Subject: own-brand electronic safe for the home

Hello,

We sell storage and security goods through DIY stores and online. We want our own small electronic safe for cash, passports and jewellery. The owner opens it with a code on a keypad, or with an emergency key when the batteries are flat. It runs on ordinary household batteries and must lock without power. We expect to sell 20,000 a year.

It goes on a wardrobe shelf, so it may be at most 400 mm wide, 300 mm high and 300 mm deep over everything, with at least 14 litres free inside. One person carries it home: 10 kg at most. It often stands with its hinge side against a wall, and the door must still open 80 degrees. Our anchors need 8 mm holes, four through the floor or four through the back.

Once released, whatever the owner turns to open it should need no more than 0.5 N m. When locked, it must take a 200 N pull and a 2 N m twist there without damage. Forced harder, it may break, but the door must stay locked. Thumping the safe, or dropping it from a table (0.75 m), must not open it. If someone peels off the keypad, a straight wire or a 1 mm paper clip must not reach the lock. With the safe bolted down, a child may hang on the edge of the open door, say 200 N.

It is for dry rooms. We need no fire or water rating.

Our aim is 40 euros ex works, packed.

We expect a general metal goods factory: machining, presses, welding, guillotines, laser cutting, press brakes, roll forming, wet paint and powder coating. It should have the usual suppliers for castings, electronics, turned and headed parts, extrusions, springs, mouldings and forgings.

Regards,
Purchasing, home security

## Design

**What the email turns into**

- A 0.75 m drop ends at √(2 × 9.81 × 0.75) = 3.8 m/s. Whatever blocks the bolts must survive that jolt.
- The 2 N m twist and 200 N pull are ordinary abuse. Beyond them, the handle must fail outside the door.
- Fourteen litres and 10 kg limit the lock's depth and the sheet's thickness.

**A box with no edge to lever on**

1. *Size and sheet.* The box is 350 x 250 x 250 mm in 1.5 mm steel. Its walls weigh 0.38 m² × 1.5 mm × 7.85 = 4.5 kg. Walls of 3 mm would add another 4.5 kg and take the safe to nearly 13 kg.

2. *Two folded pieces.* One sheet makes top and sides, another makes floor, back and sill. Separate flat panels would need about 0.85 m more weld, which the price doesn't favour.

3. *Recessed door.* A door lying on the front would offer its whole edge to a lever. I set a 4 mm plate 12 mm back in a folded frame, with gaps of 1.5 to 3 mm. This costs about a litre, which we can spare. The left lip stops the door. The top and bottom lips stand 0.6 mm clear, so the hinge can't bind.

4. *Hinges inside.* Outside hinges would swing the door into the neighbouring wall. The axis lies 35 mm inside the right side, so at 90 degrees even the knob stays 4 mm within the box's width. The hinge edge swings inward, so that side has no lip. The lower hinge sleeve stands on a boss welded to the floor, which carries the door and the child. The 200 N at the door's edge also puts 200 × 292 / 218 = 270 N sideways on each 8 mm pin.

**Bolts drawn by hand**

5. *No motor on the bolts.* A motor needs gears, end sensing and a reversing driver, and weak cells could leave the bolts halfway. The 40 euro aim decides it: the owner's hand moves the bolts, and electricity only gives permission.

6. *Crank and slide.* Two 20 mm steel bolts reach 18 mm behind the frame. A 15 mm crank turning 90 degrees moves them 2 × 15 × sin 45° = 21.2 mm, which clears the frame by 3 mm. A pull on the door passes through a welded guide to the bolts.

7. *Toggle spring.* It pulls the crank pin past centre and holds the knob at both ends. At 5.4 N and 10.6 mm it adds only 0.057 N m.

**A lock that ignores a thump**

8. *Solenoid plunger.* A sprung plunger drops 4 mm past a tab on the slide. The coil lifts it 6 mm. Once the tab has passed underneath, it keeps the plunger up without current. When the bolts run out again, the plunger drops back, so locking needs no power. A driver that sticks on would feed the coil 5 W without pause, four times what its 25% duty allows, so a 98 °C thermal fuse wound into the coil cuts the current. Ten openings of 5 s in a row don't blow it: 250 J in some 17 g of copper add under 40 K. Common coil enamel bears 130 °C. Once the fuse has blown, the key still opens the safe. A trial with the driver held on must show that the ABS cover, 7 mm from the coil, stays firm.

9. *Balance lever.* The 20.2 g plunger is freed by about 0.51 N × 4 mm = 2 mJ, which it has at 0.45 m/s: a fall of 10 mm. Resisting 3.8 m/s by spring alone takes 149 mJ over 4 mm, or 37 N, and an affordable coil pulls 1.5 N. So a lever balances the plunger: 14.4 g × 16.3 mm against 20.2 g × 11.6 mm, 235 g mm each. A straight jolt then gives the pair no net push. Foam under the plunger's spool stops the lever from kicking through its play.

10. *Force kept off the solenoid.* A forced tab pushes the plunger's tip 0.5 mm, onto a steel nose screwed to the door.

11. *Knob as fuse.* The shaft's 5.2 mm spigot, outside the door, should shear at about 36.8 mm³ × 290 MPa = 10.7 N m. I estimate that the lock holds 16 N m.

12. *Key.* A standard cam lock lifts the same plunger 5.5 mm. The cam ends on an arc about the lock's axis, so the key stays turned while the other hand opens the door.

**The wire through the door**

13. *Controller inside.* Electronics behind the keypad would save a ribbon, but would put the coil's wires in a thief's reach. Only the keypad stays outside.

14. *Ribbon guard.* A 1.5 mm steel cover, held by nuts from inside, shuts the ribbon's slot. The only way through is a slit of 15 x 0.5 mm, at a right angle to the slot.

15. *Plugs.* The cells have a two-way plug and the coil a three-way one. Swapped, they could power the coil without a code.

**Making it at 20,000 a year**

- Wrapper and base: DC01, laser cut, deburred, folded, welded in a jig, powder coated. Raw cut edges could cut a hand, so they are broken on both faces while the blanks are flat. The top corners are slit for the punch and welded shut.
- Door: S235, blanked and pierced in one stroke. The bracket's three M4 holes start at 3.3 mm, so they are drilled and tapped afterwards. No pierced hole is smaller than the 4 mm thickness, and fascia and knob hide them all.
- Slide, guide and solenoid bracket: progressive dies, with rounded corners and holes clear of the bends.
- Crank, cam and lever: blanked and pierced. The crank is S355.
- Bolts: turned and peened into the slide.
- Shaft, bush, post and pins: cold headed in C10C. The bush is reamed after welding.
- Fascia, knob and covers: ABS mouldings with 2 to 2.5 mm walls and draft. The outer ones are painted silver.
- Bought: solenoid with thermal fuse, cam lock, membrane keypad, four-AA holder, reset button, weld studs, screws, clips, shelf bolts.

**Assembly**

1. Weld the box. Weld guide, post, bush, sleeves and studs to the door. Coat both.
2. Fit the lock and its cam, then the fascia with its keypad. Lay the ribbon through the guard and tighten the nuts.
3. Put knob and shaft through the greased bush; add crank, washer and lock nut.
4. Tip the slide in, bolts first. Clip it on its post and hook on the toggle spring.
5. Add solenoid with bracket, lever, control board, inner cover, cells and lid.
6. Lay the mat in the box. Hang the door open, push the hinge pins home and tighten their set screws. Add keyhole cover and label. Test code, key and relocking. Pack the safe with its keys, wall anchors, shelf bolts and fixing note.

**Check against the email**

- Size: met, 350 x 250 x 256 mm over the knob.
- Room: met, 347 x 247 x 191 mm = 16 litres behind the battery lid.
- Mass: met by estimate for the safe alone, 8.3 kg (walls 4.5, door 1.9, the rest 1.9). That leaves 1.7 kg for carton and loose parts, which are still to be weighed.
- Door swing: met, 92.5 degrees. The last 2.5 need a few millimetres beside the safe.
- Anchors: met, four 8 mm holes in the floor and four in the back.
- Batteries, key, locking without power: met. It runs on four AA cells, the key lifts the plunger 5.5 mm where 4 mm frees the tab, and a spring returns it.
- Turning effort: about 0.1 N m expected; friction to be tested.
- 2 N m twist: to be tested. The spigot sees 72 MPa and the crank pin's shank 59, but I haven't worked out what plunger and solenoid take before the tip reaches the nose.
- 200 N pull, and 200 N on the open door: to be tested. Both rely on the welded corner slits, whose strength I haven't worked out.
- Forced knob: to be tested.
- Thump and drop: to be tested. I estimate under 1 mm of the 4 mm lift. A twisting jolt, as from a fall on a corner, is not balanced; the lift it causes has to be worked out too.
- Wire: met. The slit is too low for a paper clip, at 0.5 mm, and a straight wire can't turn the corner into it.
- Cost: not costed; parts and work must be priced before release. Hand-drawn bolts, two-piece body, small solenoid and bought membrane serve it.

Weak spots that stay open:

- Unanchored, the safe can tip when pulled by its open door. As it could fall on a child, four M6 x 40 bolts with nuts and wide washers are packed with the wall anchors. They pass the 8 mm holes in the floor and a wardrobe shelf of up to 25 mm. A note says to fix the safe before use and only to a shelf that is itself screwed down, as a loose one can tip with it. Whether a screwed shelf holds the 200 N is to be tested.
- There are no fixed bolts on the hinge side. I still have to work out what the two hinge pins hold against a lever.
- If the whole fascia is torn off, its screws can be pushed in, which leaves 4 mm holes that a wire can pass. The screw heads need a steel strip behind them, which isn't in the model yet.
- The crank's square fit is tight; some may need fitting. That doesn't suit 20,000 a year, so both squares, now with 0.1 mm of play, need limits that always go together.
- The keyhole cover comes off easily. Its snap legs must grip deeper if it drops off by itself.

design.py (build123d, millimetres) builds the pieces and their assembly, and ends with product, the parts list, where each made piece names the folder of its shop programs. Its other words: bodies: what moves as one, the first standing still; joins: how the copies of a body hold; joints: a tree, each at 0 in the pose drawn; after: joints that move first; holds_by: the pair that keeps a setting, or hand, or load; stops: copies that meet at the end of a range; loops: pins that close a linkage; couples: gears, screws, belts and cables; followers: pushed along until they touch; springs: their two ends; cables: drawn only; order: each copy with the way it comes from, and how far; show: about six seconds of the product at work; along: threaded on before the wire is fixed; carries: the load of its use; yearly: how many are made in a year; spec: the ratings, loads, sizes and flows of such a product; turn: leaves its place by turning. Part 1 of 2:

FILE: design.py
"""Electronic home safe: a folded steel box whose door is held by two bolts, freed by a keypad or a key."""
from math import acos, asin, atan2, cos, degrees, hypot, radians, sin, sqrt, tan

from build123d import *


# Body
WIDTH, HEIGHT, DEPTH = 350, 250, 250
SHEET, BEND = 1.5, 1  # BEND: inside radius of the folds
FOLD = BEND + SHEET
RECESS = 12
BORDER = 21
CORNER_SLIT = 24  # the top corners are slit this far to clear the brake's punch, and welded shut
MITRE_GAP = 0.1  # mitres, slits and corner reliefs are drawn without the weld that fills them
HINGE_RETURN = 10
LIP, STRIKE, LIP_END = 10, 7, 124  # lips behind the door, and the flange that the bolts lie behind
LIP_GAP = 0.6  # the left lip stops the door; those of head and sill stand clear, so that the hinge can't bind
ANCHOR_D, ANCHOR_X, ANCHOR_Y, ANCHOR_Z = 8, 120, (70, 200), (60, 190)
MAT, MAT_Y = (340, 204, 2), 143

# Door. On it x and y count from the middle of the safe at the knob's height, and z outward from its face
DOOR_T, DOOR_GAP, TOP_GAP, LOCK_LINE = 4, 1.5, 3, 131
DOOR_BACK = RECESS + DOOR_T
HINGE_X, HINGE_PLAY, SILL_GAP = 140, 1.5, 1.6
SLEEVE_D, SLEEVE_L, SLEEVE_BORE, BOSS_BORE = 18, 30, 8.2, 8.3
PIN_D, PIN_L, PIN_HEAD, PIN_GROOVE, SET_SCREW_L = 8, 44, (12, 3), (6.4, 3.5), 6  # the set screw's dog point stands in the groove
HINGE_Y, DOOR_FOOT = DOOR_BACK + SLEEVE_D / 2, BORDER + SILL_GAP
BOSS_L, EAR, EAR_Y = DOOR_FOOT - SHEET, (5, 10), HINGE_Y - 7.5  # two ears of the return, EAR to each side, locate a boss
SLEEVE_Z = (DOOR_FOOT, HEIGHT - DOOR_FOOT - HINGE_PLAY - SLEEVE_L)
WASHER_T, LOCK_WASHER_T = 1.6, 0.5

# Fascia
WALL = 2
FASCIA_X, FASCIA_L, FASCIA_H, FASCIA_T, FASCIA_END, FASCIA_R = -24, 212, 100, 12, 19, 12
FASCIA_SCREWS = [(x, side * y) for x, y in ((-100, 39), (71, 14)) for side in (1, -1)]
KNOB_X, KNOB_D, WELL_D, PAD, PAD_H = -77, 49, 52, (64, 62), 1
KNOB_RIM, KNOB_DOME, BAR_CREST, BAR_FOOT, BAR_TOP = 6.5, 9, 15.5, 21, 10  # heights from the shaft's collar
LOCK_X, LOCK_WELL = -22, 29
FLAP, FLAP_T, FLAP_SEAT, LABEL = (37, 82), 2.5, 9, (30, 61, 0.2)
FLAP_LEG, LID_LEG = 12, 10  # widths of the snap legs
LEG_T, LEG_L, LEG_PLAY, BARB, BARB_DROP = 1, 8.5, 0.3, 0.7, 0.5  # snap legs
NOTCH = (8, 6, 1.5)  # for a fingernail or a coin, under a cover's lower edge

# Keypad: a self-adhesive membrane with embossed keys and three lamps, on the floor of the fascia's window
KEYPAD_X, WINDOW, WINDOW_BEVEL, KEYPAD_SEAT, KEYPAD_T = 32.5, (55, 78), 2.5, 8, 1
KEY, KEY_PITCH, KEY_Y, KEY_PROUD = 14, (17.5, 17), -4, 0.5
KEYS = [(i * KEY_PITCH[0], KEY_Y + j * KEY_PITCH[1]) for j in (1.5, 0.5, -0.5, -1.5) for i in (-1, 0, 1)]
LAMP, LAMPS = (4.5, 2.5), [(i * KEY_PITCH[0], 35) for i in (-1, 0, 1)]
MEMBRANE = (WINDOW[0] - 0.6, WINDOW[1] - 0.6)
TAIL_SLOT, TAIL_T = (16, 4), 0.3  # the tail leaves the membrane's top edge, 10 from the keys, and folds under the window's wall
TAIL_Y = (MEMBRANE[1] + TAIL_SLOT[1]) / 2
RIBBON_SLOT, RIBBON_Y = (20, 6), -41  # in the door
# A steel guard shuts that slot from behind; its slit passes only the flat ribbon, and ends beyond the board's edge
GUARD_HALF, GUARD_Y, GUARD_TONGUE = 26, (-13, 10), (24, 21)  # from the slot's middle
POCKET, POCKET_H, POCKET_BEND, SLIT = (28, 14), 3, 3, (15, 0.5)
GUARD_STUDS, GUARD_STUD_L, GUARD_HOLE = (-20, 20), 6, 5

# Boltwork; names in _AT are depths behind the door's back
PLATE, PLATE_BEND = 2.5, 2
BOLT_D, BOLT_L, BOLT_Y, BOLT_HOLE, BOLT_RIVET = 20, 31, 50, 21, (8, 12, 2.5)  # rivet: shank, head, head height
BOLT_AT, BOLT_NOSE = STRIKE + 1 + BOLT_D / 2, 1.5
GUIDE_X, GUIDE_L, GUIDE_FOOT, GUIDE_H, GUIDE_T, GUIDE_BEND = -136, 136, 18, 33, 2.5, 1.25
BUSH_D, BUSH_L, BUSH_NECK, BUSH_HOLE, BUSH_PROUD, END_PLAY = 18, 11, 14, 14.2, 0.5, 0.4  # the knob's greased bearing
CRANK_R, CRANK_T, CRANK_AT, KNOB_TURN = 15, 4, BUSH_L + END_PLAY, 90
THROW, PIN_Y = CRANK_R * sin(radians(KNOB_TURN / 2)), CRANK_R * cos(radians(KNOB_TURN / 2))
STROKE = 2 * THROW
CRANK_PIN_D, CRANK_RIVET, STUB_D, HOOK_GROOVE = 10, (7, 9, 2), 5, (4, 1)
SHAFT_HOLE, SHAFT_D, COLLAR, SQUARE, SQUARE_R, THREAD_L = 10, 9.9, (12, 2), 7, 1, 10
SPIGOT_D, SPIGOT_L = 5.2, 12  # the weak link: a forced knob twists off at about 10 N m, and the door stays locked
KNOB_Z = BUSH_PROUD + COLLAR[1]
SQUARE_L, SEAT_PLAY = CRANK_T - 0.5, 0.1  # SEAT_PLAY: in holes that are clamped or riveted
POST_X, POST_D, POST_NECK, POST_HOLE, POST_L, POST_GROOVE = -48, 12, 8, 8.2, 26.5, (7, 0.95)
POST_CLIP = POST_L + PLATE + 0.5 + WASHER_T
SLOT_PLAY, SLIDE_X, SLIDE_HEAD, SLIDE_HALF, FLANGE_H = 0.4, -131, (22, 62), 26, 20
SLIDE_AT = POST_L + PLATE
TAB_Y, TAB_L, TAB_H, TAB_GAP, TAB_RELIEF = 10, 26, 13, 1, 6
# The toggle spring pulls the crank pin down its slot, past centre: it holds the knob at both ends and backs the tab off the plunger
TOGGLE_D, TOGGLE_WIRE, TOGGLE_FREE, TOGGLE_AT, HOOK_Y, HOOK_PIN = 5.2, 0.6, 15, SLIDE_AT + 3, -20, (4, 8)
TOGGLE_Y = (HOOK_Y + HOOK_PIN[0] / 2, PIN_Y - STUB_D / 2)
TOGGLE_L = TOGGLE_Y[1] - TOGGLE_Y[0]  # both lengths are over the coils; the hooks reach on round the two pins

# Solenoid and override
PLUNGER_X, PLUNGER_AT, PLUNGER_D, TIP_D = -3, 20, 8, 6
OVERLAP, KEY_LIFT, LIFT = 4, 5.5, 6  # the tip's reach past the tab, and its lift by the key and by the coil
CAP_T, NECK_D = 1, 4.5  # a turned knob pushes the tab into the tip's neck, and the cap then keeps a knock from lifting the plunger
TAB_END = PLUNGER_X - TIP_D / 2 - TAB_GAP
DISC_D, DISC_Y, DISC_PLAY = 20, 15.5, 0.15
SPRING_D, SPRING_WIRE, SPRING_L, SPRING_FREE = 9.2, 0.4, 12, 17  # 0.37 N: returns the balanced plunger, and cells at 1.1 V still lift it
COIL, COIL_WALL, COIL_THREAD, COIL_SCREWS = (20, 24, 30), 2, 3, 15
COIL_Y = DISC_Y + SHEET + SPRING_L
COIL_HOLES = [COIL_Y + (COIL[2] + side * COIL_SCREWS) / 2 for side in (-1, 1)]
# The lever's finger runs in a spool on the plunger's tail, and its 14.4 g balance the plunger's 20.2 g, so that a knock moves neither.
# The spool rests on foam: from a hard stop, the weight could run through the finger's play and kick the plunger up
BUFFER, SPOOL_D, SPOOL_T, SPOOL_GAP, STEM_D = (8, 2), 12, 1, 5.2, 3
FINGER_D, FINGER_NECK, LEVER_ARM, WEIGHT, WEIGHT_R = 5, 4, 12, (46.5, 16), 6
PIVOT_D, PIVOT_L, PIVOT_HOLE, PIVOT_WASHER_T = 4, 3, 4.15, 0.5  # the shoulder of a DIN 923 M3 screw, greased
LEVER_AT, LEVER_TILT = PLUNGER_AT + PIVOT_WASHER_T + (PIVOT_L - PLATE) / 2, degrees(asin(LIFT / 2 / LEVER_ARM))
FINGER_XY = (PLUNGER_X - SPOOL_D / 2 + 1.2, COIL_Y + COIL[2] + BUFFER[1] + SPOOL_T + SPOOL_GAP / 2)
PIVOT_XY = (FINGER_XY[0] - LEVER_ARM * cos(radians(LEVER_TILT)), FINGER_XY[1] + LIFT / 2)
# The bracket's wall carries the solenoid; its nose stands behind the tip, just over the tab, and takes the force of the knob
WALL_X, WALL_Y, WALL_H, FOOT_X = PLUNGER_X + COIL[1] / 2, (24, 60), 27, (15, 44)
NOSE_X, NOSE_Y, NOSE_H = PLUNGER_X + TIP_D / 2 + 0.5, TAB_Y + 1, (8, PLUNGER_AT - 5, PLUNGER_AT + 5)
BRACKET_SCREWS, CLEAR_M3, CLEAR_M4 = [(21, 23), (38, 23), (30, 42)], 3.4, 4.5
CLIP_XY = (50, 4)  # keeps the coil's leads on the door
LOCK_D, LOCK_FLATS, LOCK_PLAY, LOCK_L, PLUG_D = 19, 16, 0.3, 16, 13  # the standard cam lock: 19 hole, 16 across flats
CAM_HUB, CAM_W, CAM_T, CAM_AT, KEY_TURN = 9, 14, 2.5, LOCK_L - DOOR_T + 0.2, 90
# The cam's end is an arc about the lock. The lifted disc's rim rests on it, so the key stays turned
DWELL = PLUNGER_X - LOCK_X - sqrt((DISC_D / 2) ** 2 - (PLUNGER_AT - CAM_AT - CAM_T) ** 2), DISC_Y + KEY_LIFT
CAM_R, CAM_REST = hypot(*DWELL), degrees(atan2(DWELL[1], DWELL[0])) - KEY_TURN

# Control board, inner cover and cells
SOCKETS = {"ribbon": (-12, -19.5), "coil": (27.5, -10), "cells": (17, -19), "reset": (22, 13)}  # on the board, y down
PLUG_PITCH = 2.5  # JST XH: two ways for the cells, three for the coil with the middle one empty, so that they can't be swapped
END_PIN = {name: PLUG_PITCH if name == "coil" else PLUG_PITCH / 2 for name in SOCKETS}  # from a socket's middle
BOARD, BOARD_T, BOARD_PITCH, BOARD_HOLE, BOARD_AT = (68, 50), 1.6, (60, 42), 3.4, 10
BOARD_XY = (KEYPAD_X - SOCKETS["ribbon"][0], -47)  # the ribbon runs straight into its socket
BOARD_HOLES = [(i * BOARD_PITCH[0], j * BOARD_PITCH[1]) for i in (-0.5, 0.5) for j in (-0.5, 0.5)]
BUZZER = (6.5, 15)  # on the board
COVER_X, COVER, COVER_H, COVER_DRAFT, STUD_L = -8, (266, 160), 39, 2, 25
STUDS = [(x, y) for x in (-70, 111) for y in (-66, 66)]
HOLDER, HOLDER_XY, BAY_DEEP, CELL_PITCH = (62, 58, 15.5), (64, 34), 16, 15  # four AA cells, 14.5 x 50.5
HOLDER_FLOOR, HOLDER_SCREWS = 1, (-CELL_PITCH, CELL_PITCH)
BAY_SPARE, WIRE_SLOT = 18, (10, 8)  # below the holder, under the lid: the reset button, and a slot that passes the leads' plug
BAY, BAY_XY = (HOLDER[0] + 2, HOLDER[1] + 2 + BAY_SPARE), (HOLDER_XY[0], HOLDER_XY[1] - BAY_SPARE / 2)
LID = (BAY[0] + 6, BAY[1] + 14)
WIRE_XY, RESET_XY = [(BAY_XY[0] + x, BAY_XY[1] - (BAY[1] - BAY_SPARE) / 2) for x in (0, 20)]
CELL_D, CELL_L = 14.3, 50.3

UP, DOWN = (Align.CENTER, Align.CENTER, Align.MIN), (Align.CENTER, Align.CENTER, Align.MAX)


def polar(radius, angle):
    return radius * cos(radians(angle)), radius * sin(radians(angle))


def rounded(corners):
    """An outline from (x, y, radius) corners, anticlockwise."""
    with BuildSketch() as outline:
        Polygon(*[corner[:2] for corner in corners], align=None)
        for x, y, radius in corners:
            if radius:
                fillet(outline.vertices().sort_by_distance((x, y, 0))[0], radius)
    return outline.sketch


def folded(points, thickness, bend=BEND):
    """The section of folded sheet along its middle line."""
    with BuildSketch() as section:
        with BuildLine():
            FilletPolyline(*points, radius=bend + thickness / 2)
        trace(line_width=thickness)
    return section.sketch


def block(size, radius, start, end, draft=0, at=(0, 0)):
    """A block with round corners from z = start to end, which narrows toward its end."""
    with BuildPart() as part:
        with BuildSketch(Plane((*at, start), x_dir=(1, 0, 0), z_dir=(0, 0, end - start))):
            RectangleRounded(*size, radius) if radius else Rectangle(*size)
        extrude(amount=abs(end - start), taper=draft)
    return part.part


def peg(diameter, start, end, draft=0, at=(0, 0)):
    """A round boss or hole from z = start to end, which narrows toward its end."""
    with BuildPart() as part:
        with BuildSketch(Plane((*at, start), z_dir=(0, 0, end - start))):
            Circle(diameter / 2)
        extrude(amount=abs(end - start), taper=draft)
    return part.part


def turned(profile):
    """A round piece from its (radius, z) outline."""
    with BuildPart() as part:
        with BuildSketch(Plane.XZ):
            Polygon(*profile, align=None)
        revolve(axis=Axis.Z)
    return part.part


def grown(size, by):
    return size[0] + by, size[1] + by


# ---- Body

def rail(length, folds, inset):
    """One side of the door frame along x, outer face at z = 0: mitred border, then the folds, which end at inset."""
    half, mid = length / 2 - MITRE_GAP, SHEET / 2
    mitre = [(half - FOLD, 0), (half - FOLD, -FOLD), (half - BORDER + FOLD, FOLD - BORDER)]
    mitre += [(half - inset, FOLD - BORDER)] * (inset == BORDER) + [(half - inset, -2 * BORDER)]
    with BuildPart() as part:
        with BuildSketch(Plane.YZ):
            add(folded([(FOLD + 1, -mid), (mid, -mid), (mid, mid - BORDER), *folds], SHEET))
        extrude(amount=half, both=True)
        with BuildSketch(Plane.XZ):
            Polygon(*mitre[::-1], *[(-x, z) for x, z in mitre], align=None)
        extrude(amount=-DEPTH, mode=Mode.INTERSECT)
    return part.part


RETURN_Z, LIP_Y, LIP_START = SHEET / 2 - BORDER, DOOR_BACK + SHEET / 2, BORDER + LIP + 2 - WIDTH / 2


def hinge_rail():
    """Head or sill of the frame: its lip ends short of the hinge, where two ears of the return locate the boss."""
    with BuildPart() as part:
        add(rail(WIDTH, [(LIP_Y + LIP_GAP, RETURN_Z), (LIP_Y + LIP_GAP, -BORDER - LIP)], BORDER - FOLD))
        for start, end in ((-WIDTH / 2, LIP_START), (LIP_END, WIDTH / 2)):
            with Locations((start, DOOR_BACK + LIP_GAP - BEND, 0)):
                Box(end - start, BORDER, 2 * BORDER, align=(Align.MIN, Align.MIN, Align.MAX), mode=Mode.SUBTRACT)
        with BuildSketch(Plane.XY.offset(-BORDER)):
            with Locations(*[(HINGE_X + side * sum(EAR) / 2, (RECESS + EAR_Y) / 2) for side in (1, -1)]):
                Rectangle(EAR[1] - EAR[0], EAR_Y - RECESS)
        extrude(amount=SHEET)
    return part.part


def make_wrapper():
    """Top and sides, each with its side of the frame."""
    x, z, strike, seam = (WIDTH - SHEET) / 2, HEIGHT - SHEET / 2, RETURN_Z - LIP, SHEET + MITRE_GAP
    with BuildPart() as part:
        with BuildSketch(Plane.XZ.offset(-FOLD)):
            add(folded([(-x, 0), (-x, z), (x, z), (x, 0)], SHEET))
        extrude(amount=FOLD - DEPTH)
        with Locations(*[(side * (WIDTH - FOLD) / 2, FOLD, HEIGHT - FOLD / 2) for side in (1, -1)]):
            Box(FOLD, CORNER_SLIT - FOLD, FOLD, align=(Align.CENTER, Align.MIN, Align.CENTER), mode=Mode.SUBTRACT)
        with BuildSketch(Plane.XZ.offset(-FOLD)):  # beside the slits the walls run on flat, into a corner seam
            with Locations((0, z)):
                Rectangle(WIDTH - 2 * seam, SHEET)
            with Locations((-x, (HEIGHT - seam) / 2), (x, (HEIGHT - seam) / 2)):
                Rectangle(SHEET, HEIGHT - seam)
        extrude(amount=FOLD - CORNER_SLIT)
        with Locations((0, 0, HEIGHT)):
            add(hinge_rail())
        with Locations(Location((-WIDTH / 2, 0, HEIGHT / 2), (0, -90, 0))):
            add(rail(HEIGHT, [(LIP_Y, RETURN_Z), (LIP_Y, strike), (DOOR_BACK + STRIKE, strike)], BORDER))
        with Locations(Location((WIDTH / 2, 0, HEIGHT / 2), (0, 90, 0))):
            add(rail(HEIGHT, [(HINGE_RETURN, RETURN_Z)], BORDER))
    return part.part


def make_base():
    # Floor and back in one, welded between the sides, as no tool here folds a closed wrapper
    y, z = DEPTH - SHEET / 2, SHEET / 2
    with BuildPart() as part:
        with BuildSketch(Plane.YZ):
            add(folded([(FOLD, z), (y, z), (y, HEIGHT - SHEET)], SHEET))
        extrude(amount=WIDTH / 2 - SHEET, both=True)
        fillet(part.edges().filter_by(Axis.Y).group_by(Axis.Z)[-1], BEND)
        add(hinge_rail().mirror(Plane.XY))
        with Locations(*[(side * ANCHOR_X, y, SHEET) for side in (1, -1) for y in ANCHOR_Y]):
            Hole(ANCHOR_D / 2, SHEET)
        with BuildSketch(Plane.XZ.offset(-DEPTH)):
            with Locations(*[(side * ANCHOR_X, z) for side in (1, -1) for z in ANCHOR_Z]):
                Circle(ANCHOR_D / 2)
        extrude(amount=SHEET, mode=Mode.SUBTRACT)
    return part.part


def make_hinge_boss():
    """The frame's bearing for a hinge pin; the lower one's end bears the door."""
    return ring(BOSS_BORE, SLEEVE_D, BOSS_L)


def make_floor_mat():
    return block(MAT[:2], 5, 0, MAT[2])


# ---- Door

def lock_section(play=0):
    with BuildSketch() as section:
        Circle((LOCK_D + play) / 2)
        Rectangle(LOCK_FLATS + play, 2 * LOCK_D, mode=Mode.INTERSECT)
    return section.sketch


def make_door():
    half, foot, head = WIDTH / 2 - BORDER - DOOR_GAP, DOOR_FOOT - LOCK_LINE, HEIGHT - BORDER - TOP_GAP - LOCK_LINE
    with BuildPart() as part:
        with BuildSketch():
            add(rounded([(-half, foot, 2), (half, foot, 2), (half, head, 2), (-half, head, 2)]))
            # Every hole lies behind the fascia
            with Locations((KNOB_X, 0)):
                Circle(BUSH_HOLE / 2, mode=Mode.SUBTRACT)
            with Locations((POST_X, 0)):
                Circle(POST_HOLE / 2, mode=Mode.SUBTRACT)
            with Locations((LOCK_X, 0)):
                add(lock_section(LOCK_PLAY), mode=Mode.SUBTRACT)
            with Locations((KEYPAD_X, RIBBON_Y)):
                SlotOverall(*RIBBON_SLOT, mode=Mode.SUBTRACT)
            with Locations(*FASCIA_SCREWS, *BRACKET_SCREWS):  # 4 clear, and M4
                Circle(2, mode=Mode.SUBTRACT)
        extrude(amount=-DOOR_T)
    return part.part


def make_hinge_sleeve():
    with BuildPart() as part:
        Cylinder(SLEEVE_D / 2, SLEEVE_L, align=UP)
        Hole(SLEEVE_BORE / 2)
        with Locations(Location((0, 0, SLEEVE_L / 2), (-90, 0, 0))):  # M4
            Cylinder(2, SLEEVE_D, align=UP, mode=Mode.SUBTRACT)
    return part.part


def hinge_pin_profile(groove=True):
    r, root, head = PIN_D / 2, PIN_GROOVE[0] / 2, PIN_HEAD[0] / 2
    low, high = [(side * PIN_GROOVE[1] - SLEEVE_L) / 2 for side in (-1, 1)]
    waist = [(r, low), (root, low), (root, high), (r, high)] * groove
    return [(0, -PIN_L), (r - 1, -PIN_L), (r, 2 - PIN_L), *waist, (r, 0), (head, 0), (head, PIN_HEAD[1] - 0.5), (head - 0.5, PIN_HEAD[1]), (0, PIN_HEAD[1])]


def make_hinge_pin():
    """Pushed in up to its head, which brings the groove under the set screw."""
    return turned(hinge_pin_profile())


BUSH_FACE = -DOOR_T - BUSH_PROUD
BUSH_OUTSIDE = [(BUSH_NECK / 2, BUSH_FACE), (BUSH_NECK / 2, 0), (BUSH_D / 2, 0), (BUSH_D / 2, BUSH_L)]


def make_knob_bush():
    return turned([(SHAFT_HOLE / 2, BUSH_FACE), *BUSH_OUTSIDE, (SHAFT_HOLE / 2, BUSH_L)])


def make_bolt_guide():
    mid = GUIDE_T / 2
    with BuildPart() as part:
        with BuildSketch(Plane.XZ):
            add(folded([(GUIDE_FOOT, mid), (mid, mid), (mid, GUIDE_H)], GUIDE_T, GUIDE_BEND))
        extrude(amount=GUIDE_L / 2, both=True)
        fillet(part.edges().filter_by(Axis.X).group_by(Axis.Z)[-1] + part.edges().filter_by(Axis.Z).group_by(Axis.X)[-1], 3)
        with BuildSketch(Plane.YZ):
            with Locations((BOLT_Y, BOLT_AT), (-BOLT_Y, BOLT_AT)):
                Circle(BOLT_HOLE / 2)
        extrude(amount=GUIDE_T, mode=Mode.SUBTRACT)
    return part.part


def post_profile(groove=True):
    neck, body, root, top = POST_NECK / 2, POST_D / 2, POST_GROOVE[0] / 2, POST_CLIP + POST_GROOVE[1]
    ring = [(neck, POST_CLIP), (root, POST_CLIP), (root, top), (neck, top)] * groove
    return [(0, 1 - DOOR_T), (neck, 1 - DOOR_T), (neck, 0), (body, 0), (body, POST_L), (neck, POST_L), *ring,
            (neck, top + 1.5), (neck - 0.5, top + 2), (0, top + 2)]


def make_guide_post():
    return turned(post_profile())


def guard_outline():
    (low, high), tongue, end = GUARD_Y, GUARD_TONGUE[0] / 2, GUARD_TONGUE[1]
    side = [(GUARD_HALF, low, 3), (GUARD_HALF, high, 3), (tongue, high, 2), (tongue, end, 2)]
    return rounded([*side, *[(-x, y, r) for x, y, r in side[::-1]]])

def guard_form(lift):
    """All that lies under the guard's inner face, or, lifted by the sheet, under its outer one."""
    more = 2 * lift * tan(radians(45 / 2))
    with BuildPart() as form:
        add(block((3 * GUARD_HALF, 3 * GUARD_HALF), 0, lift, -10))
        add(block(grown(POCKET, more), (POCKET[1] + more) / 2 - 0.5, lift, lift + POCKET_H, 45))  # over the grommet
        fillet(form.faces().sort_by(Axis.Z)[-1].edges(), POCKET_BEND + lift)
        fillet(form.faces().filter_by(Plane.XY).sort_by(Axis.Z)[1].inner_wires()[0].edges(), POCKET_BEND + SHEET - lift)
        add(block((SLIT[0] + more, 1.5 * GUARD_HALF), 0, lift, lift + SLIT[1], 45, (0, 0.75 * GUARD_HALF)))
    return form.part

def make_ribbon_guard():
    with BuildPart() as part:
        with BuildSketch():
            add(guard_outline())
            with Locations(*[(x, 0) for x in GUARD_STUDS]):
                Circle(GUARD_HOLE / 2, mode=Mode.SUBTRACT)
        extrude(amount=SHEET + POCKET_H)
        add(guard_form(SHEET), mode=Mode.INTERSECT)
        add(guard_form(0), mode=Mode.SUBTRACT)
    return part.part


# ---- Boltwork

def slide_corners(flange, tab):
    """The slide's outline, with the flange ending at x = flange and the tab at y = tab."""
    head, half, tail = SLIDE_X + SLIDE_HEAD[0], SLIDE_HEAD[1], TAB_END - TAB_L
    fold_r, tab_r = 3 * (flange < SLIDE_X), 1 * (tab > TAB_Y)
    root, beside = TAB_Y - PLATE - PLATE_BEND - 3, tail - TAB_RELIEF
    return [(flange, -half, fold_r), (head, -half, 5), (head, -SLIDE_HALF, 8), (TAB_END, -SLIDE_HALF, 8), (TAB_END, tab, tab_r),
            (tail, tab, tab_r), (tail, root, 2.5), (beside, root, 2.5), (beside, SLIDE_HALF, 5), (head, SLIDE_HALF, 8),
            (head, half, 5), (flange, half, fold_r)]


def slide_slots():
    """The post's slot, whose ends stop the stroke, the crank pin's, and the hole for the toggle spring's anchor."""
    with BuildSketch() as slots:
        with Locations((POST_X - THROW, 0)):
            SlotOverall(STROKE + POST_NECK + 0.1, POST_NECK + SLOT_PLAY)
        with Locations((KNOB_X - THROW, (PIN_Y + CRANK_R) / 2)):
            SlotCenterToCenter(CRANK_R - PIN_Y + 2, CRANK_PIN_D + SLOT_PLAY, rotation=90)
        with Locations((KNOB_X - THROW, HOOK_Y)):
            Circle(HOOK_PIN[0] / 2)
    return slots.sketch


def make_slide():
    fold, mid = PLATE_BEND + PLATE, PLATE / 2
    with BuildPart() as part:
        with BuildSketch():
            add(rounded(slide_corners(SLIDE_X + fold, TAB_Y - fold)))
            add(slide_slots(), mode=Mode.SUBTRACT)
        extrude(amount=PLATE)
        with BuildSketch(Plane.XZ):  # flange for the bolts
            add(folded([(SLIDE_X + fold + 1, mid), (SLIDE_X + mid, mid), (SLIDE_X + mid, FLANGE_H)], PLATE, PLATE_BEND))
        extrude(amount=SLIDE_HEAD[1], both=True)
        fillet(part.edges().filter_by(Axis.X).group_by(Axis.Z)[-1], 3)
        with BuildSketch(Plane.YZ.offset(SLIDE_X)):
            with Locations((BOLT_Y, SLIDE_AT - BOLT_AT), (-BOLT_Y, SLIDE_AT - BOLT_AT)):
                Circle((BOLT_RIVET[0] + SEAT_PLAY) / 2)
        extrude(amount=PLATE, mode=Mode.SUBTRACT)
        with BuildSketch(Plane.YZ.offset(TAB_END)):  # blocking tab
            add(folded([(TAB_Y - fold - 1, mid), (TAB_Y - mid, mid), (TAB_Y - mid, TAB_H)], PLATE, PLATE_BEND))
        extrude(amount=-TAB_L)
        fillet(part.edges().filter_by(Axis.Y).filter_by_position(Axis.Z, TAB_H - 0.1, TAB_H + 0.1), 1)
    return part.part


def rivet_tail(rivet, grip, peened):
    """The outline below a shoulder at z = 0: the head as peened, or the plain shank of the same volume."""
    shank, head, high = rivet[0] / 2, rivet[1] / 2, rivet[2]
    if peened:
        return [(0, -grip - high), (head, -grip - high), (head, -grip), (shank, -grip), (shank, 0)]
    end = -round(grip + high * (head / shank) ** 2, 1)
    return [(0, end), (shank, end), (shank, 0)]


def make_bolt(peened=True):
    r = BOLT_D / 2
    return turned([*rivet_tail(BOLT_RIVET, PLATE, peened), (r, 0), (r, BOLT_L - BOLT_NOSE), (r - BOLT_NOSE, BOLT_L), (0, BOLT_L)])


HOOK_Z = [TOGGLE_AT - CRANK_AT - CRANK_T + side * HOOK_GROOVE[1] / 2 for side in (-1, 1)]


def crank_pin_profile(peened, groove=True):
    """Rivet, body, and the stub with the groove for the toggle spring's hook."""
    r, stub, root, (low, high) = CRANK_PIN_D / 2, STUB_D / 2, HOOK_GROOVE[0] / 2, HOOK_Z
    body, waist = SLIDE_AT + END_PLAY - CRANK_AT - CRANK_T, [(stub, low), (root, low), (root, high), (stub, high)] * groove
    return [*rivet_tail(CRANK_RIVET, CRANK_T, peened), (r, 0), (r, body), (stub, body), *waist, (stub, high + 1.5), (0, high + 1.5)]


def make_crank_pin(peened=True):
    return turned(crank_pin_profile(peened))


def make_toggle_spring():
    return ring(TOGGLE_D - 2 * TOGGLE_WIRE, TOGGLE_D, TOGGLE_L)


def make_crank():
    hub, tip, angle = 12, 10, 90 + KNOB_TURN / 2
    pin, flank = Vector(-THROW, PIN_Y), degrees(acos((hub - tip) / CRANK_R))
    a, b = (Vector(polar(1, angle + side * flank)) for side in (-1, 1))
    with BuildPart() as part:
        with BuildSketch():
            Circle(hub)
            with Locations(pin):
                Circle(tip)
            Polygon(a * hub, pin + a * tip, pin + b * tip, b * hub, align=None)
            RectangleRounded(SQUARE + SEAT_PLAY, SQUARE + SEAT_PLAY, SQUARE_R, mode=Mode.SUBTRACT)
        extrude(amount=CRANK_T)
        with Locations(pin):
            Hole((CRANK_RIVET[0] + SEAT_PLAY) / 2)
    return part.part


def make_override_cam():
    with BuildPart() as part:
        with BuildSketch() as blade:
            Rectangle(CAM_R + 1, CAM_W, rotation=CAM_REST, align=(Align.MIN, Align.CENTER))
            Circle(CAM_R, mode=Mode.INTERSECT)
            fillet(blade.vertices().filter_by(lambda corner: hypot(corner.X, corner.Y) > CAM_HUB), 3)
            Circle(CAM_HUB)
            RectangleRounded(SQUARE + SEAT_PLAY, SQUARE + SEAT_PLAY, SQUARE_R, mode=Mode.SUBTRACT)
        extrude(amount=CAM_T)
    return part.part


SHAFT_SHOULDER = -KNOB_Z - DOOR_T - CRANK_AT


def shaft_profile(seat, thread):
    """Knurled spigot, collar, journal, crank seat and thread, with the radii of the last two."""
    r, collar, spigot, seat_end = SHAFT_D / 2, COLLAR[0] / 2, SPIGOT_D / 2, SHAFT_SHOULDER - SQUARE_L
    tip = seat_end - THREAD_L
    return [(0, tip), (thread, tip), (thread, seat_end), (seat, seat_end), (seat, SHAFT_SHOULDER), (r, SHAFT_SHOULDER),
            (r, -COLLAR[1]), (collar, -COLLAR[1]), (collar, 0), (spigot, 0), (spigot, SPIGOT_L), (0, SPIGOT_L)]


def make_knob_shaft():
    with BuildPart() as part:
        add(turned(shaft_profile(SQUARE / 2 - 0.1, 3)))  # M6
        add(block((SQUARE, SQUARE), SQUARE_R, SHAFT_SHOULDER, SHAFT_SHOULDER - SQUARE_L))
    return part.part


def nose_corners():
    """The nose's edge in x and depth, from the far end of its fold over the top to the near end."""
    low, under, top = NOSE_H
    return [(FOOT_X[1], low, 3), (WALL_X, top, 3), (NOSE_X, top, 1.5), (NOSE_X, under, 1.5), (FOOT_X[0], low, 1.5)]


def make_solenoid_bracket():
    """Foot, wall and nose; y runs down."""
    fold, mid, (left, right), (low, high) = PLATE_BEND + PLATE, PLATE / 2, FOOT_X, WALL_Y
    with BuildPart() as part:
        with BuildSketch():
            add(rounded([(WALL_X + fold, -high, 0), (right, -high, 3), (right, -NOSE_Y - fold, 0), (left, -NOSE_Y - fold, 0),
                         (left, -low, 1.25), (WALL_X + fold, -low, 0)]))
            with Locations(*[(x, -y) for x, y in BRACKET_SCREWS]):
                Circle(CLEAR_M4 / 2, mode=Mode.SUBTRACT)
        extrude(amount=PLATE)
        with BuildSketch(Plane.XZ.offset(low)):  # wall
            add(folded([(WALL_X + fold + 1, mid), (WALL_X + mid, mid), (WALL_X + mid, WALL_H)], PLATE, PLATE_BEND))
        extrude(amount=high - low)
        fillet(part.edges().filter_by(Axis.X).group_by(Axis.Z)[-1], 3)
        with BuildSketch(Plane.YZ.offset(WALL_X)):
            with Locations(*[(-y, PLUNGER_AT) for y in COIL_HOLES]):
                Circle(CLEAR_M3 / 2)
        extrude(amount=PLATE, mode=Mode.SUBTRACT)
        with BuildSketch(Plane.YZ.offset(left)):  # nose
            add(folded([(-NOSE_Y - fold - 1, mid), (-NOSE_Y - mid, mid), (-NOSE_Y - mid, fold + 1)], PLATE, PLATE_BEND))
        extrude(amount=right - left)
        with BuildSketch(Plane.XZ.offset(NOSE_Y)):
            add(rounded([(right, fold, 0), *nose_corners(), (left, fold, 0)]))
        extrude(amount=PLATE)
    return part.part


def make_plunger_disc():
    return ring(TIP_D + SEAT_PLAY, DISC_D, SHEET)


def make_balance_lever():
    """About its pivot. The weight lies level with the pivot, so that a knock from the side doesn't turn it either."""
    with BuildPart() as part:
        with BuildSketch() as outline:
            with Locations((WEIGHT_R, 0)):
                RectangleRounded(*WEIGHT, WEIGHT_R, align=(Align.MAX, Align.CENTER))
            Rectangle(LEVER_ARM, FINGER_NECK, rotation=-LEVER_TILT, align=(Align.MIN, Align.CENTER))
            with Locations(polar(LEVER_ARM, -LEVER_TILT)):
                Circle(FINGER_D / 2)
            fillet(outline.vertices().sort_by_distance(polar(LEVER_ARM - 4, -LEVER_TILT))[:4], PLATE / 2)  # the neck's corners
            Circle(PIVOT_HOLE / 2, mode=Mode.SUBTRACT)
        extrude(amount=PLATE)
    return part.part


def make_plunger_spring():
    return ring(SPRING_D - 2 * SPRING_WIRE, SPRING_D, SPRING_L)


# ---- Mouldings

def knob_form(inset):
    """The knob's domed disc and arched grip bar, inset all round."""
    r = KNOB_D / 2 - inset

    def dome(radius, crest):
        with BuildPart() as part:
            with BuildSketch(Plane.XZ):
                with BuildLine():
                    Polyline((0, crest - inset), (0, 0), (radius, 0), (radius - 0.2, KNOB_RIM - inset))
                    TangentArc((0, crest - inset), (radius - 0.2, KNOB_RIM - inset), tangent=(1, 0))
                make_face()
            revolve(axis=Axis.Z)
        return part.part

    foot, top, high = BAR_FOOT / 2 - inset, BAR_TOP / 2 - inset * 0.8, BAR_CREST + 0.5
    with BuildPart() as form:
        with BuildSketch(Plane.XZ):
            with BuildLine():
                Polyline((top, high), (0, high), (0, 1), (foot, 1), (foot, KNOB_RIM - 1 - inset))
                SagittaArc((foot, KNOB_RIM - 1 - inset), (top, high), 0.6)
            make_face()
            mirror(about=Plane.YZ)
        extrude(amount=r, both=True)
        add(dome(r - 0.5, BAR_CREST), mode=Mode.INTERSECT)
        if not inset:
            fillet(form.edges().filter_by(lambda edge: edge.center().Z > KNOB_DOME and abs(edge.center().X) > 1), 1)
        add(dome(r, KNOB_DOME))
    return form.part


def make_knob(bore=True):
    with BuildPart() as part:
        add(knob_form(0))
        add(knob_form(WALL), mode=Mode.SUBTRACT)
        add(peg(COLLAR[0], 0, KNOB_DOME, -1))  # hub
        add(knob_form(WALL / 2) & peg(COLLAR[0] + 0.3, KNOB_DOME, BAR_CREST, -1))
        if bore:
            add(make_knob_shaft(), mode=Mode.SUBTRACT)
    return part.part


def fascia_form(inset, top, edge):
    x, y = FASCIA_L / 2 - FASCIA_END, FASCIA_H / 2
    with BuildPart() as form:
        with BuildSketch(Plane((FASCIA_X, 0, 0))) as outline:
            with BuildLine():
                for s in (1, -1):
                    Line((-s * x, -s * y), (s * x, -s * y))
                    ThreePointArc((s * x, -s * y), (s * FASCIA_L / 2, 0), (s * x, s * y))
            make_face()
            fillet(outline.vertices(), FASCIA_R)
            if inset:
                offset(amount=-inset)
        extrude(amount=top, taper=3)
        fillet(form.edges().group_by(Axis.Z)[-1], edge)
    return form.part


def snap_legs(length, width):
    """Two legs that hang from z = 0 at the ends of a cover, with barbs that slope back at 45 degrees, so that it can be prised off."""
    y = length / 2
    with BuildPart() as part:
        with BuildSketch(Plane.YZ):
            Polygon((y - LEG_T - 0.2, 0), (y - LEG_T + 0.1, -LEG_L - 2.2), (y + 0.1, -LEG_L - 2.2), (y + 0.1 + BARB, -LEG_L - BARB_DROP),
                    (y + 0.1, BARB - BARB_DROP - LEG_L), (y, 0), align=None)
        extrude(amount=width / 2, both=True)
        mirror(about=Plane.XZ)
    return part.part


def nail_notch(y, leg):
    """Beside a leg of that width."""
    return block(NOTCH[:2], 0, 0, NOTCH[2], 2, ((leg + NOTCH[0]) / 2 + 2, y))


def snap_seats(length, width, top, under, at):
    """For those legs, hanging from z = top: the ribs that their barbs catch under, and the holes that they pass."""
    x, edge = at[0], length / 2 + LEG_PLAY
    ribs = [block((width + 2, 1.5), 0, under, top - LEG_L, 1, (x, at[1] + s * (edge + 0.75))) for s in (1, -1)]
    holes = [block((width + 1, 4), 0, under - 1, top + 1, 0, (x, at[1] + s * (edge - 2))) for s in (1, -1)]
    return ribs, holes


FLAP_RECESS = grown(FLAP, 2 * LEG_PLAY)


def tail_slot():
    """From behind, into the foot of the window's upper wall."""
    return block(TAIL_SLOT, 0, KEYPAD_SEAT - WALL, KEYPAD_SEAT + KEYPAD_T, 3, (KEYPAD_X, TAIL_Y))


def make_fascia():
    under, knob, lock, keypad = FASCIA_T - WALL, (KNOB_X, 0), (LOCK_X, 0), (KEYPAD_X, 0)
    ribs, holes = snap_seats(FLAP[1], FLAP_LEG, FASCIA_T, FLAP_SEAT - WALL, lock)
    with BuildPart() as part:
        add(fascia_form(0, FASCIA_T, 1.5))
        add(fascia_form(WALL, under, 1), mode=Mode.SUBTRACT)
        add(block(PAD, 5, FASCIA_T, FASCIA_T + PAD_H, 35, knob))
        add(block(grown(PAD, -WALL), 4, under, under + PAD_H, 35, knob), mode=Mode.SUBTRACT)
        add(peg(WELL_D + 2 * WALL, under + PAD_H, 0, 1, knob))  # the knob's well
        add(peg(WELL_D, FASCIA_T + PAD_H, 0, 1, knob), mode=Mode.SUBTRACT)
        add(block(grown(FLAP_RECESS, 2 * WALL), 2, under, FLAP_SEAT - WALL, 1, lock))  # seat of the keyhole cover
        add(peg(LOCK_WELL + 2 * WALL, FLAP_SEAT - WALL, 0, 1, lock))
        add(ribs)
        add([block(FLAP_RECESS, 1, FASCIA_T, FLAP_SEAT, 0, lock), peg(LOCK_WELL, FLAP_SEAT, 0, 1, lock), *holes], mode=Mode.SUBTRACT)
        add(block(grown(WINDOW, 6), 5, under, KEYPAD_SEAT - WALL, 12, keypad))  # the keypad's window
        add([block(WINDOW, 2, FASCIA_T - WINDOW_BEVEL, KEYPAD_SEAT, 1, keypad), tail_slot()], mode=Mode.SUBTRACT)
        add(block(grown(WINDOW, 2 * WINDOW_BEVEL), 2 + WINDOW_BEVEL, FASCIA_T, FASCIA_T - WINDOW_BEVEL, 45, keypad), mode=Mode.SUBTRACT)
        for at in FASCIA_SCREWS:
            add(peg(7, under, 0, 1, at))
            add(peg(2.8, 0, under + 0.3, 0.5, at), mode=Mode.SUBTRACT)
    return part.part


def make_keyhole_cover():
    with BuildPart() as part:
        add(block(FLAP, 1, 0, FLAP_T, 2))
        fillet(part.edges().group_by(Axis.Z)[-1], 0.6)
        add([block((1.2, FLAP[1] - 6), 0, 0, FLAP_SEAT - FASCIA_T, 1, (s * (FLAP[0] / 2 - 0.8), 0)) for s in (1, -1)])
        add(snap_legs(FLAP[1], FLAP_LEG))
        add(nail_notch(-FLAP[1] / 2, FLAP_LEG), mode=Mode.SUBTRACT)
    return part.part


def make_label():
    return block(LABEL[:2], 0.5, 0, LABEL[2])


def cover_form(inset):
    with BuildPart() as form:
        add(block(grown(COVER, -2 * inset), 8 - inset, 0, COVER_H - inset, COVER_DRAFT, (COVER_X, 0)))
        fillet(form.edges().group_by(Axis.Z)[-1], 3.5 - inset)
    return form.part


def bolt_notches():
    """Room for the bolts in the cover's end wall, open toward the door."""
    r = BOLT_D / 2 + 1
    with BuildPart() as part:
        with BuildSketch(Plane.YZ.offset(GUIDE_X)):
            with Locations((BOLT_Y, 0), (-BOLT_Y, 0)):
                add(rounded([(-r - 1, 0, 0), (r + 1, 0, 0), (r, BOLT_AT + r, r - 1), (-r, BOLT_AT + r, r - 1)]))
        extrude(amount=-BORDER)
    return part.part


BAY_DOWN, HOLDER_DOWN, RESET_DOWN, WIRE_DOWN = [(x, -y) for x, y in (BAY_XY, HOLDER_XY, RESET_XY, WIRE_XY)]  # on the cover, y down
BAY_FLOOR = COVER_H - BAY_DEEP


def make_inner_cover():
    under = COVER_H - WALL
    ribs, holes = snap_seats(LID[1], LID_LEG, COVER_H, under, BAY_DOWN)
    with BuildPart() as part:
        add(cover_form(0))
        add([cover_form(WALL), bolt_notches()], mode=Mode.SUBTRACT)
        add([block(grown(BAY, 2 * WALL), 3, under, BAY_FLOOR - WALL, 1.5, BAY_DOWN), *ribs])
        add([block(BAY, 1, COVER_H, BAY_FLOOR, 1.5, BAY_DOWN), *holes], mode=Mode.SUBTRACT)
        for at in STUDS:  # screw wells
            add(peg(14, under, STUD_L, 2, at))
            add([peg(10.5, COVER_H, STUD_L + WALL, 2, at), peg(CLEAR_M4, STUD_L, COVER_H, 0, at)], mode=Mode.SUBTRACT)
        for x in HOLDER_SCREWS:
            at = (HOLDER_DOWN[0] + x, HOLDER_DOWN[1])
            add(peg(5, BAY_FLOOR - WALL, BAY_FLOOR - 6.5, 1, at))
            add(peg(1.75, 0, BAY_FLOOR, 0, at), mode=Mode.SUBTRACT)
        with Locations(RESET_DOWN):
            Hole(7.2 / 2)
        add(block(WIRE_SLOT, 1, BAY_FLOOR, BAY_FLOOR - WALL, 1, WIRE_DOWN), mode=Mode.SUBTRACT)
        with Locations((BOARD_XY[0] + BUZZER[0], BUZZER[1] - BOARD_XY[1])):  # sound holes
            with GridLocations(6, 6, 3, 3):
                Hole(1.5)
    return part.part


def make_battery_lid():
    with BuildPart() as part:
        add(block(LID, 4, 0, FLAP_T, 2))
        fillet(part.edges().group_by(Axis.Z)[-1], 1)
        add(snap_legs(LID[1], LID_LEG))
        add(nail_notch(LID[1] / 2, LID_LEG), mode=Mode.SUBTRACT)
    return part.part


# ---- Circuit board

def make_control_board():
    with BuildPart() as part:
        Box(*BOARD, BOARD_T, align=UP)
        with Locations(*BOARD_HOLES):
            Hole(BOARD_HOLE / 2)
    return part.part


# ---- Bought parts

def ring(bore, outside, thickness):
    with BuildPart() as part:
        Cylinder(outside / 2, thickness, align=UP)
        Hole(bore / 2)
    return part.part


def pan_screw(d, length, head, high):
    with BuildPart() as part:
        Cylinder(head / 2, high, align=UP)
        fillet(part.edges().sort_by(Axis.Z)[-1], high / 2)
        Cylinder(d / 2, length, align=DOWN)
        with Locations((0, 0, high)):
            for turn in (0, 90):
                Box(head / 2, d / 5, high / 2, rotation=(0, 0, turn), align=DOWN, mode=Mode.SUBTRACT)
    return part.part


def nut(d, flats, high):
    with BuildPart() as part:
        with BuildSketch():
            RegularPolygon(flats / 2, 6, major_radius=False)
            Circle(d / 2, mode=Mode.SUBTRACT)
        extrude(amount=high)
    return part.part


def e_clip(groove, outside, thickness):
    with BuildPart() as part:
        add(ring(groove, outside, thickness))
        Box(outside, groove * 0.8, thickness, align=(Align.MIN, Align.CENTER, Align.MIN), mode=Mode.SUBTRACT)
    return part.part


def make_spring_anchor():
    r, neck = HOOK_PIN[0] / 2, TOGGLE_AT - POST_L
    return turned([(0, 0), (r, 0), (r, neck - 0.7), (r - 0.8, neck - 0.7), (r - 0.8, neck + 0.7), (r, neck + 0.7), (r, HOOK_PIN[1]), (0, HOOK_PIN[1])])


def lock_nut():
    return nut(6, 10, 5.2) + turned([(3, 5.2), (4.7, 5.2), (4, 7), (3, 7)])

def weld_stud(d, length):
    with BuildPart() as part:
        Cylinder(d / 2 + 1, length, align=UP)
        Cylinder(d / 2 + 1.75, 0.8, align=UP)
        with Locations((0, 0, length)):
            Hole(d / 2, d + 2)
    return part.part


def make_guard_stud():
    return turned([(0, 0), (2.25, 0), (2.25, 0.8), (1.5, 0.8), (1.5, GUARD_STUD_L), (0, GUARD_STUD_L)])


def make_lever_screw():
    with BuildPart() as part:
        add([peg(3, 0, -4.5), peg(PIVOT_D, 0, PIVOT_L), peg(7, PIVOT_L, PIVOT_L + 1.8)])
        add(block((7, 0.8), 0, PIVOT_L + 0.9, PIVOT_L + 1.8), mode=Mode.SUBTRACT)
    return part.part

def make_set_screw():
    with BuildPart() as part:
        add(turned([(0, -SET_SCREW_L), (1.25, -SET_SCREW_L), (1.25, 1.25 - SET_SCREW_L), (2, 2 - SET_SCREW_L), (2, 0), (0, 0)]))
        with BuildSketch():
            RegularPolygon(1, 6, major_radius=False)
        extrude(amount=-1.5, mode=Mode.SUBTRACT)
    return part.part


def make_keypad():
    with BuildPart() as part:
        add(block(MEMBRANE, 2, 0, KEYPAD_T))
        add([block((KEY, KEY), 1, KEYPAD_T, KEYPAD_T + KEY_PROUD, 15, at) for at in KEYS])
        add([make_lamp().moved(Location(at)) for at in LAMPS], mode=Mode.SUBTRACT)
    return part.part


def make_lamp():
    """One of the membrane's LEDs with its closed window."""
    return block(LAMP, 0.5, 0.2, KEYPAD_T)


def make_lock_body():
    with BuildPart() as part:
        add(peg(23, 0, 4, 20))
        with BuildSketch():
            add(lock_section())
        extrude(amount=-LOCK_L)
        Hole(PLUG_D / 2)
    return part.part


def make_lock_plug():
    shoulder = -DOOR_T - CAM_AT
    with BuildPart() as part:
        add([peg(PLUG_D - 0.1, 4, shoulder), block((SQUARE, SQUARE), SQUARE_R, shoulder, shoulder - CAM_T + 0.2)])
        add([block((2, 8), 0, 4, -6), peg(4, shoulder - CAM_T, shoulder + 7)], mode=Mode.SUBTRACT)  # keyway; M4
    return part.part


def make_solenoid():
    """Open frame and coil, standing on z = 0; two M3 holes in drawn collars face the bracket."""
    w, d, h = COIL
    with BuildPart() as part:
        Box(w, d, h, align=UP)
        with Locations((0, 0, COIL_WALL)):
            Box(w, d - 2 * COIL_WALL, h - 2 * COIL_WALL, align=UP, mode=Mode.SUBTRACT)
        Cylinder(w / 2 - 2, h, align=UP)
        add([peg(PLUNGER_D + 0.2, 0, h - 6), peg(3.2, 0, h)], mode=Mode.SUBTRACT)
        with Locations(*[Location((0, -d / 2, h / 2 + i * COIL_SCREWS), (-90, 0, 0)) for i in (-0.5, 0.5)]):
            Cylinder(2.3, COIL_THREAD, align=UP)
            Cylinder(1.5, COIL_THREAD, align=UP, mode=Mode.SUBTRACT)
    return part.part


def make_plunger():
    """From the tip: cap, neck, groove for the clip, seat of the disc, core, and the tail whose spool stops it on the buffer."""
    tip, neck, core, seat, top = TIP_D / 2, NECK_D / 2, PLUNGER_D / 2, DISC_Y - COIL_Y, COIL[2]
    stem, rim, flanges = STEM_D / 2, SPOOL_D / 2, (top + BUFFER[1], top + BUFFER[1] + SPOOL_T + SPOOL_GAP)
    spool = [corner for z in flanges for corner in ((stem, z), (rim, z), (rim, z + SPOOL_T), (stem, z + SPOOL_T))]
    end, shank, shoulder, pole = TAB_Y - OVERLAP - COIL_Y, NOSE_Y - COIL_Y, seat + SHEET + DISC_PLAY, top - 6 - LIFT
    return turned([(0, end), (tip, end), (tip, end + CAP_T), (neck, end + CAP_T), (neck, shank), (tip, shank),
                   (tip, seat - 0.7), (2, seat - 0.7), (2, seat + 0.05), (tip, seat + 0.05), (tip, shoulder), (core, shoulder),
                   (core, pole), (stem, pole), *spool[:-1], (0, flanges[1] + SPOOL_T)])


CELLS = [((i - 1.5) * CELL_PITCH, (-1) ** i) for i in range(4)]  # place across the holder, and the way that plus points
CELL_Z = HOLDER_FLOOR + CELL_D / 2


def make_cell_holder():
    with BuildPart() as part:
        add(block(HOLDER[:2], 1, 0, HOLDER[2]))
        add(block((4 * CELL_PITCH - 0.3, HOLDER[1] - 3), 0, CELL_Z - 2, HOLDER[2]), mode=Mode.SUBTRACT)
        for x, way in CELLS:
            with Locations(Location((x, 0, CELL_Z + 0.15), (90, 0, 0))):
                Cylinder(CELL_D / 2 + 0.15, HOLDER[1] - 3, mode=Mode.SUBTRACT)
            for end, d in ((way, 5), (-way, 7)):  # plus stud, minus spring
                with Locations(Location((x, end * CELL_L / 2, CELL_Z), (-90 * end, 0, 0))):
                    Cylinder(d / 2, (HOLDER[1] - CELL_L) / 2 - 1, align=UP)
        with Locations(*[(x, 0, CELL_Z) for x in HOLDER_SCREWS]):
            CounterBoreHole(1.25, 2.5, CELL_Z - HOLDER_FLOOR)
    return part.part


def make_cell():
    return turned([(0, 0), (CELL_D / 2, 0), (CELL_D / 2, CELL_L - 1.2), (2.55, CELL_L - 1.2), (2.55, CELL_L), (0, CELL_L)])


def make_grommet():
    with BuildPart() as part:
        for more, start, end in ((3, 0, 1), (0, -DOOR_T, 0), (3, -DOOR_T - 1, -DOOR_T)):
            with BuildSketch(Plane.XY.offset(start)):
                SlotOverall(*grown(RIBBON_SLOT, more))
                SlotOverall(*grown(RIBBON_SLOT, -3), mode=Mode.SUBTRACT)
            extrude(amount=end - start)
    return part.part


def make_cable_clip():
    with BuildPart() as part:
        add([block((12, 12), 1, 0, 2), block((8, 4), 0, 2, 7)])
        add(block((5, 4), 0, 2, 5.5), mode=Mode.SUBTRACT)
    return part.part


def make_reset_button():
    with BuildPart() as part:
        add([peg(9.5, -10, 0), peg(7, 0, 6), peg(4, 6, 9)])
        add([block((2, 0.6), 0, -10, -14, 0, (x, 0)) for x in (-2, 2)])
    return part.part


# ---- Assembly

def front(x=0, y=0, z=0):
    """A place on the door's face, z outward."""
    return Location((x, RECESS - z, LOCK_LINE + y), (90, 0, 0))


def behind(x=0, y=0, depth=0):
    """A place behind the door, z into the safe."""
    return Location((x, DOOR_BACK + depth, LOCK_LINE + y), (-90, 0, 0))


def point(x, y, depth):
    return [x, DOOR_BACK + depth, LOCK_LINE + y]


if __name__ == "__main__":
    m3x6, m4x8 = pan_screw(3, 6, 5.6, 2.4), pan_screw(4, 8, 8, 3.1)
    sleeve, pin, bolt, cell, set_screw = make_hinge_sleeve(), make_hinge_pin(), make_bolt(), make_cell(), make_set_screw()
    fascia_screw, cover_stud, board_stud = pan_screw(3.5, 13, 6.6, 2.9), weld_stud(4, STUD_L), weld_stud(3, BOARD_AT)
    m3_washer, m4_washer = ring(3.2, 7, LOCK_WASHER_T), ring(4.3, 9, LOCK_WASHER_T)
    boss, lamp, holder_screw = make_hinge_boss(), make_lamp(), pan_screw(2.2, 6.5, 4.2, 1.8)
    coil_screws = [Location(point(WALL_X + PLATE, y, PLUNGER_AT), (0, 90, 0)) for y in COIL_HOLES]
    board_screws = [(BOARD_XY[0] + x, BOARD_XY[1] + y) for x, y in BOARD_HOLES]
    guard_stud, m3_nut, guard_studs = make_guard_stud(), nut(3, 5.5, 2.4), [(KEYPAD_X + x, RIBBON_Y) for x in GUARD_STUDS]
    holder = behind(*HOLDER_XY, BAY_FLOOR)
    assembly = Compound(children=[
        Location() * make_wrapper(),  # Wrapper-1
        Location() * make_base(),  # Base-1
        *[Location((HINGE_X, HINGE_Y, z)) * boss for z in (SHEET, HEIGHT - SHEET - BOSS_L)],  # Hinge boss
        Location((0, MAT_Y, SHEET)) * make_floor_mat(),  # Floor mat-1
        front() * make_door(),  # Door-1
        *[Location((HINGE_X, HINGE_Y, z)) * sleeve for z in SLEEVE_Z],  # Hinge sleeve
        *[Location((HINGE_X, HINGE_Y, z), (turn, 0, 0)) * pin for z, turn in ((SLEEVE_Z[0] + SLEEVE_L, 0), (SLEEVE_Z[1], 180))],  # Hinge pin
        *[Location((HINGE_X, HINGE_Y + PIN_GROOVE[0] / 2 + SET_SCREW_L, z + SLEEVE_L / 2), (-90, 0, 0)) * set_screw for z in SLEEVE_Z],  # Set screw
        behind(KNOB_X) * make_knob_bush(),  # Knob bush-1
        behind(GUIDE_X) * make_bolt_guide(),  # Bolt guide-1
        behind(POST_X) * make_guide_post(),  # Guide post-1
        *[behind(x, y) * cover_stud for x, y in STUDS],  # Cover stud
        *[behind(x, y) * board_stud for x, y in board_screws],  # Board stud
        front(KEYPAD_X, RIBBON_Y) * make_grommet(),  # Grommet-1
        *[behind(x, y) * guard_stud for x, y in guard_studs],  # Guard stud
        behind(KEYPAD_X, RIBBON_Y) * Rot(0, 0, 180) * make_ribbon_guard(),  # Ribbon guard-1
        *[behind(x, y, SHEET) * m3_washer for x, y in guard_studs],  # Guard washer
        *[behind(x, y, SHEET + LOCK_WASHER_T) * m3_nut for x, y in guard_studs],  # Guard nut
        front() * make_fascia(),  # Fascia-1
        *[behind(x, y) * fascia_screw for x, y in FASCIA_SCREWS],  # Fascia screw
        front(KEYPAD_X, 0, KEYPAD_SEAT) * make_keypad(),  # Keypad-1
        *[front(KEYPAD_X + x, y, KEYPAD_SEAT) * lamp for x, y in LAMPS],  # Lamp
        front(LOCK_X, 0, FASCIA_T) * make_keyhole_cover(),  # Keyhole cover-1
        front(LOCK_X, 0, FASCIA_T + FLAP_T) * make_label(),  # Label-1
        front(KNOB_X, 0, KNOB_Z) * make_knob(),  # Knob-1
        front(KNOB_X, 0, KNOB_Z) * make_knob_shaft(),  # Knob shaft-1
        front(KNOB_X, 0, -DOOR_T - CRANK_AT - CRANK_T) * make_crank(),  # Crank-1
        behind(KNOB_X - THROW, PIN_Y, CRANK_AT + CRANK_T) * make_crank_pin(),  # Crank pin-1
        behind(KNOB_X, 0, CRANK_AT + CRANK_T) * ring(6.4, 12, WASHER_T),  # Crank washer-1
        behind(KNOB_X, 0, CRANK_AT + CRANK_T + WASHER_T) * lock_nut(),  # Crank nut-1
        front(0, 0, -DOOR_T - SLIDE_AT) * make_slide(),  # Slide-1
        *[Location(point(SLIDE_X, y, BOLT_AT), (0, -90, 0)) * bolt for y in (-BOLT_Y, BOLT_Y)],  # Bolt
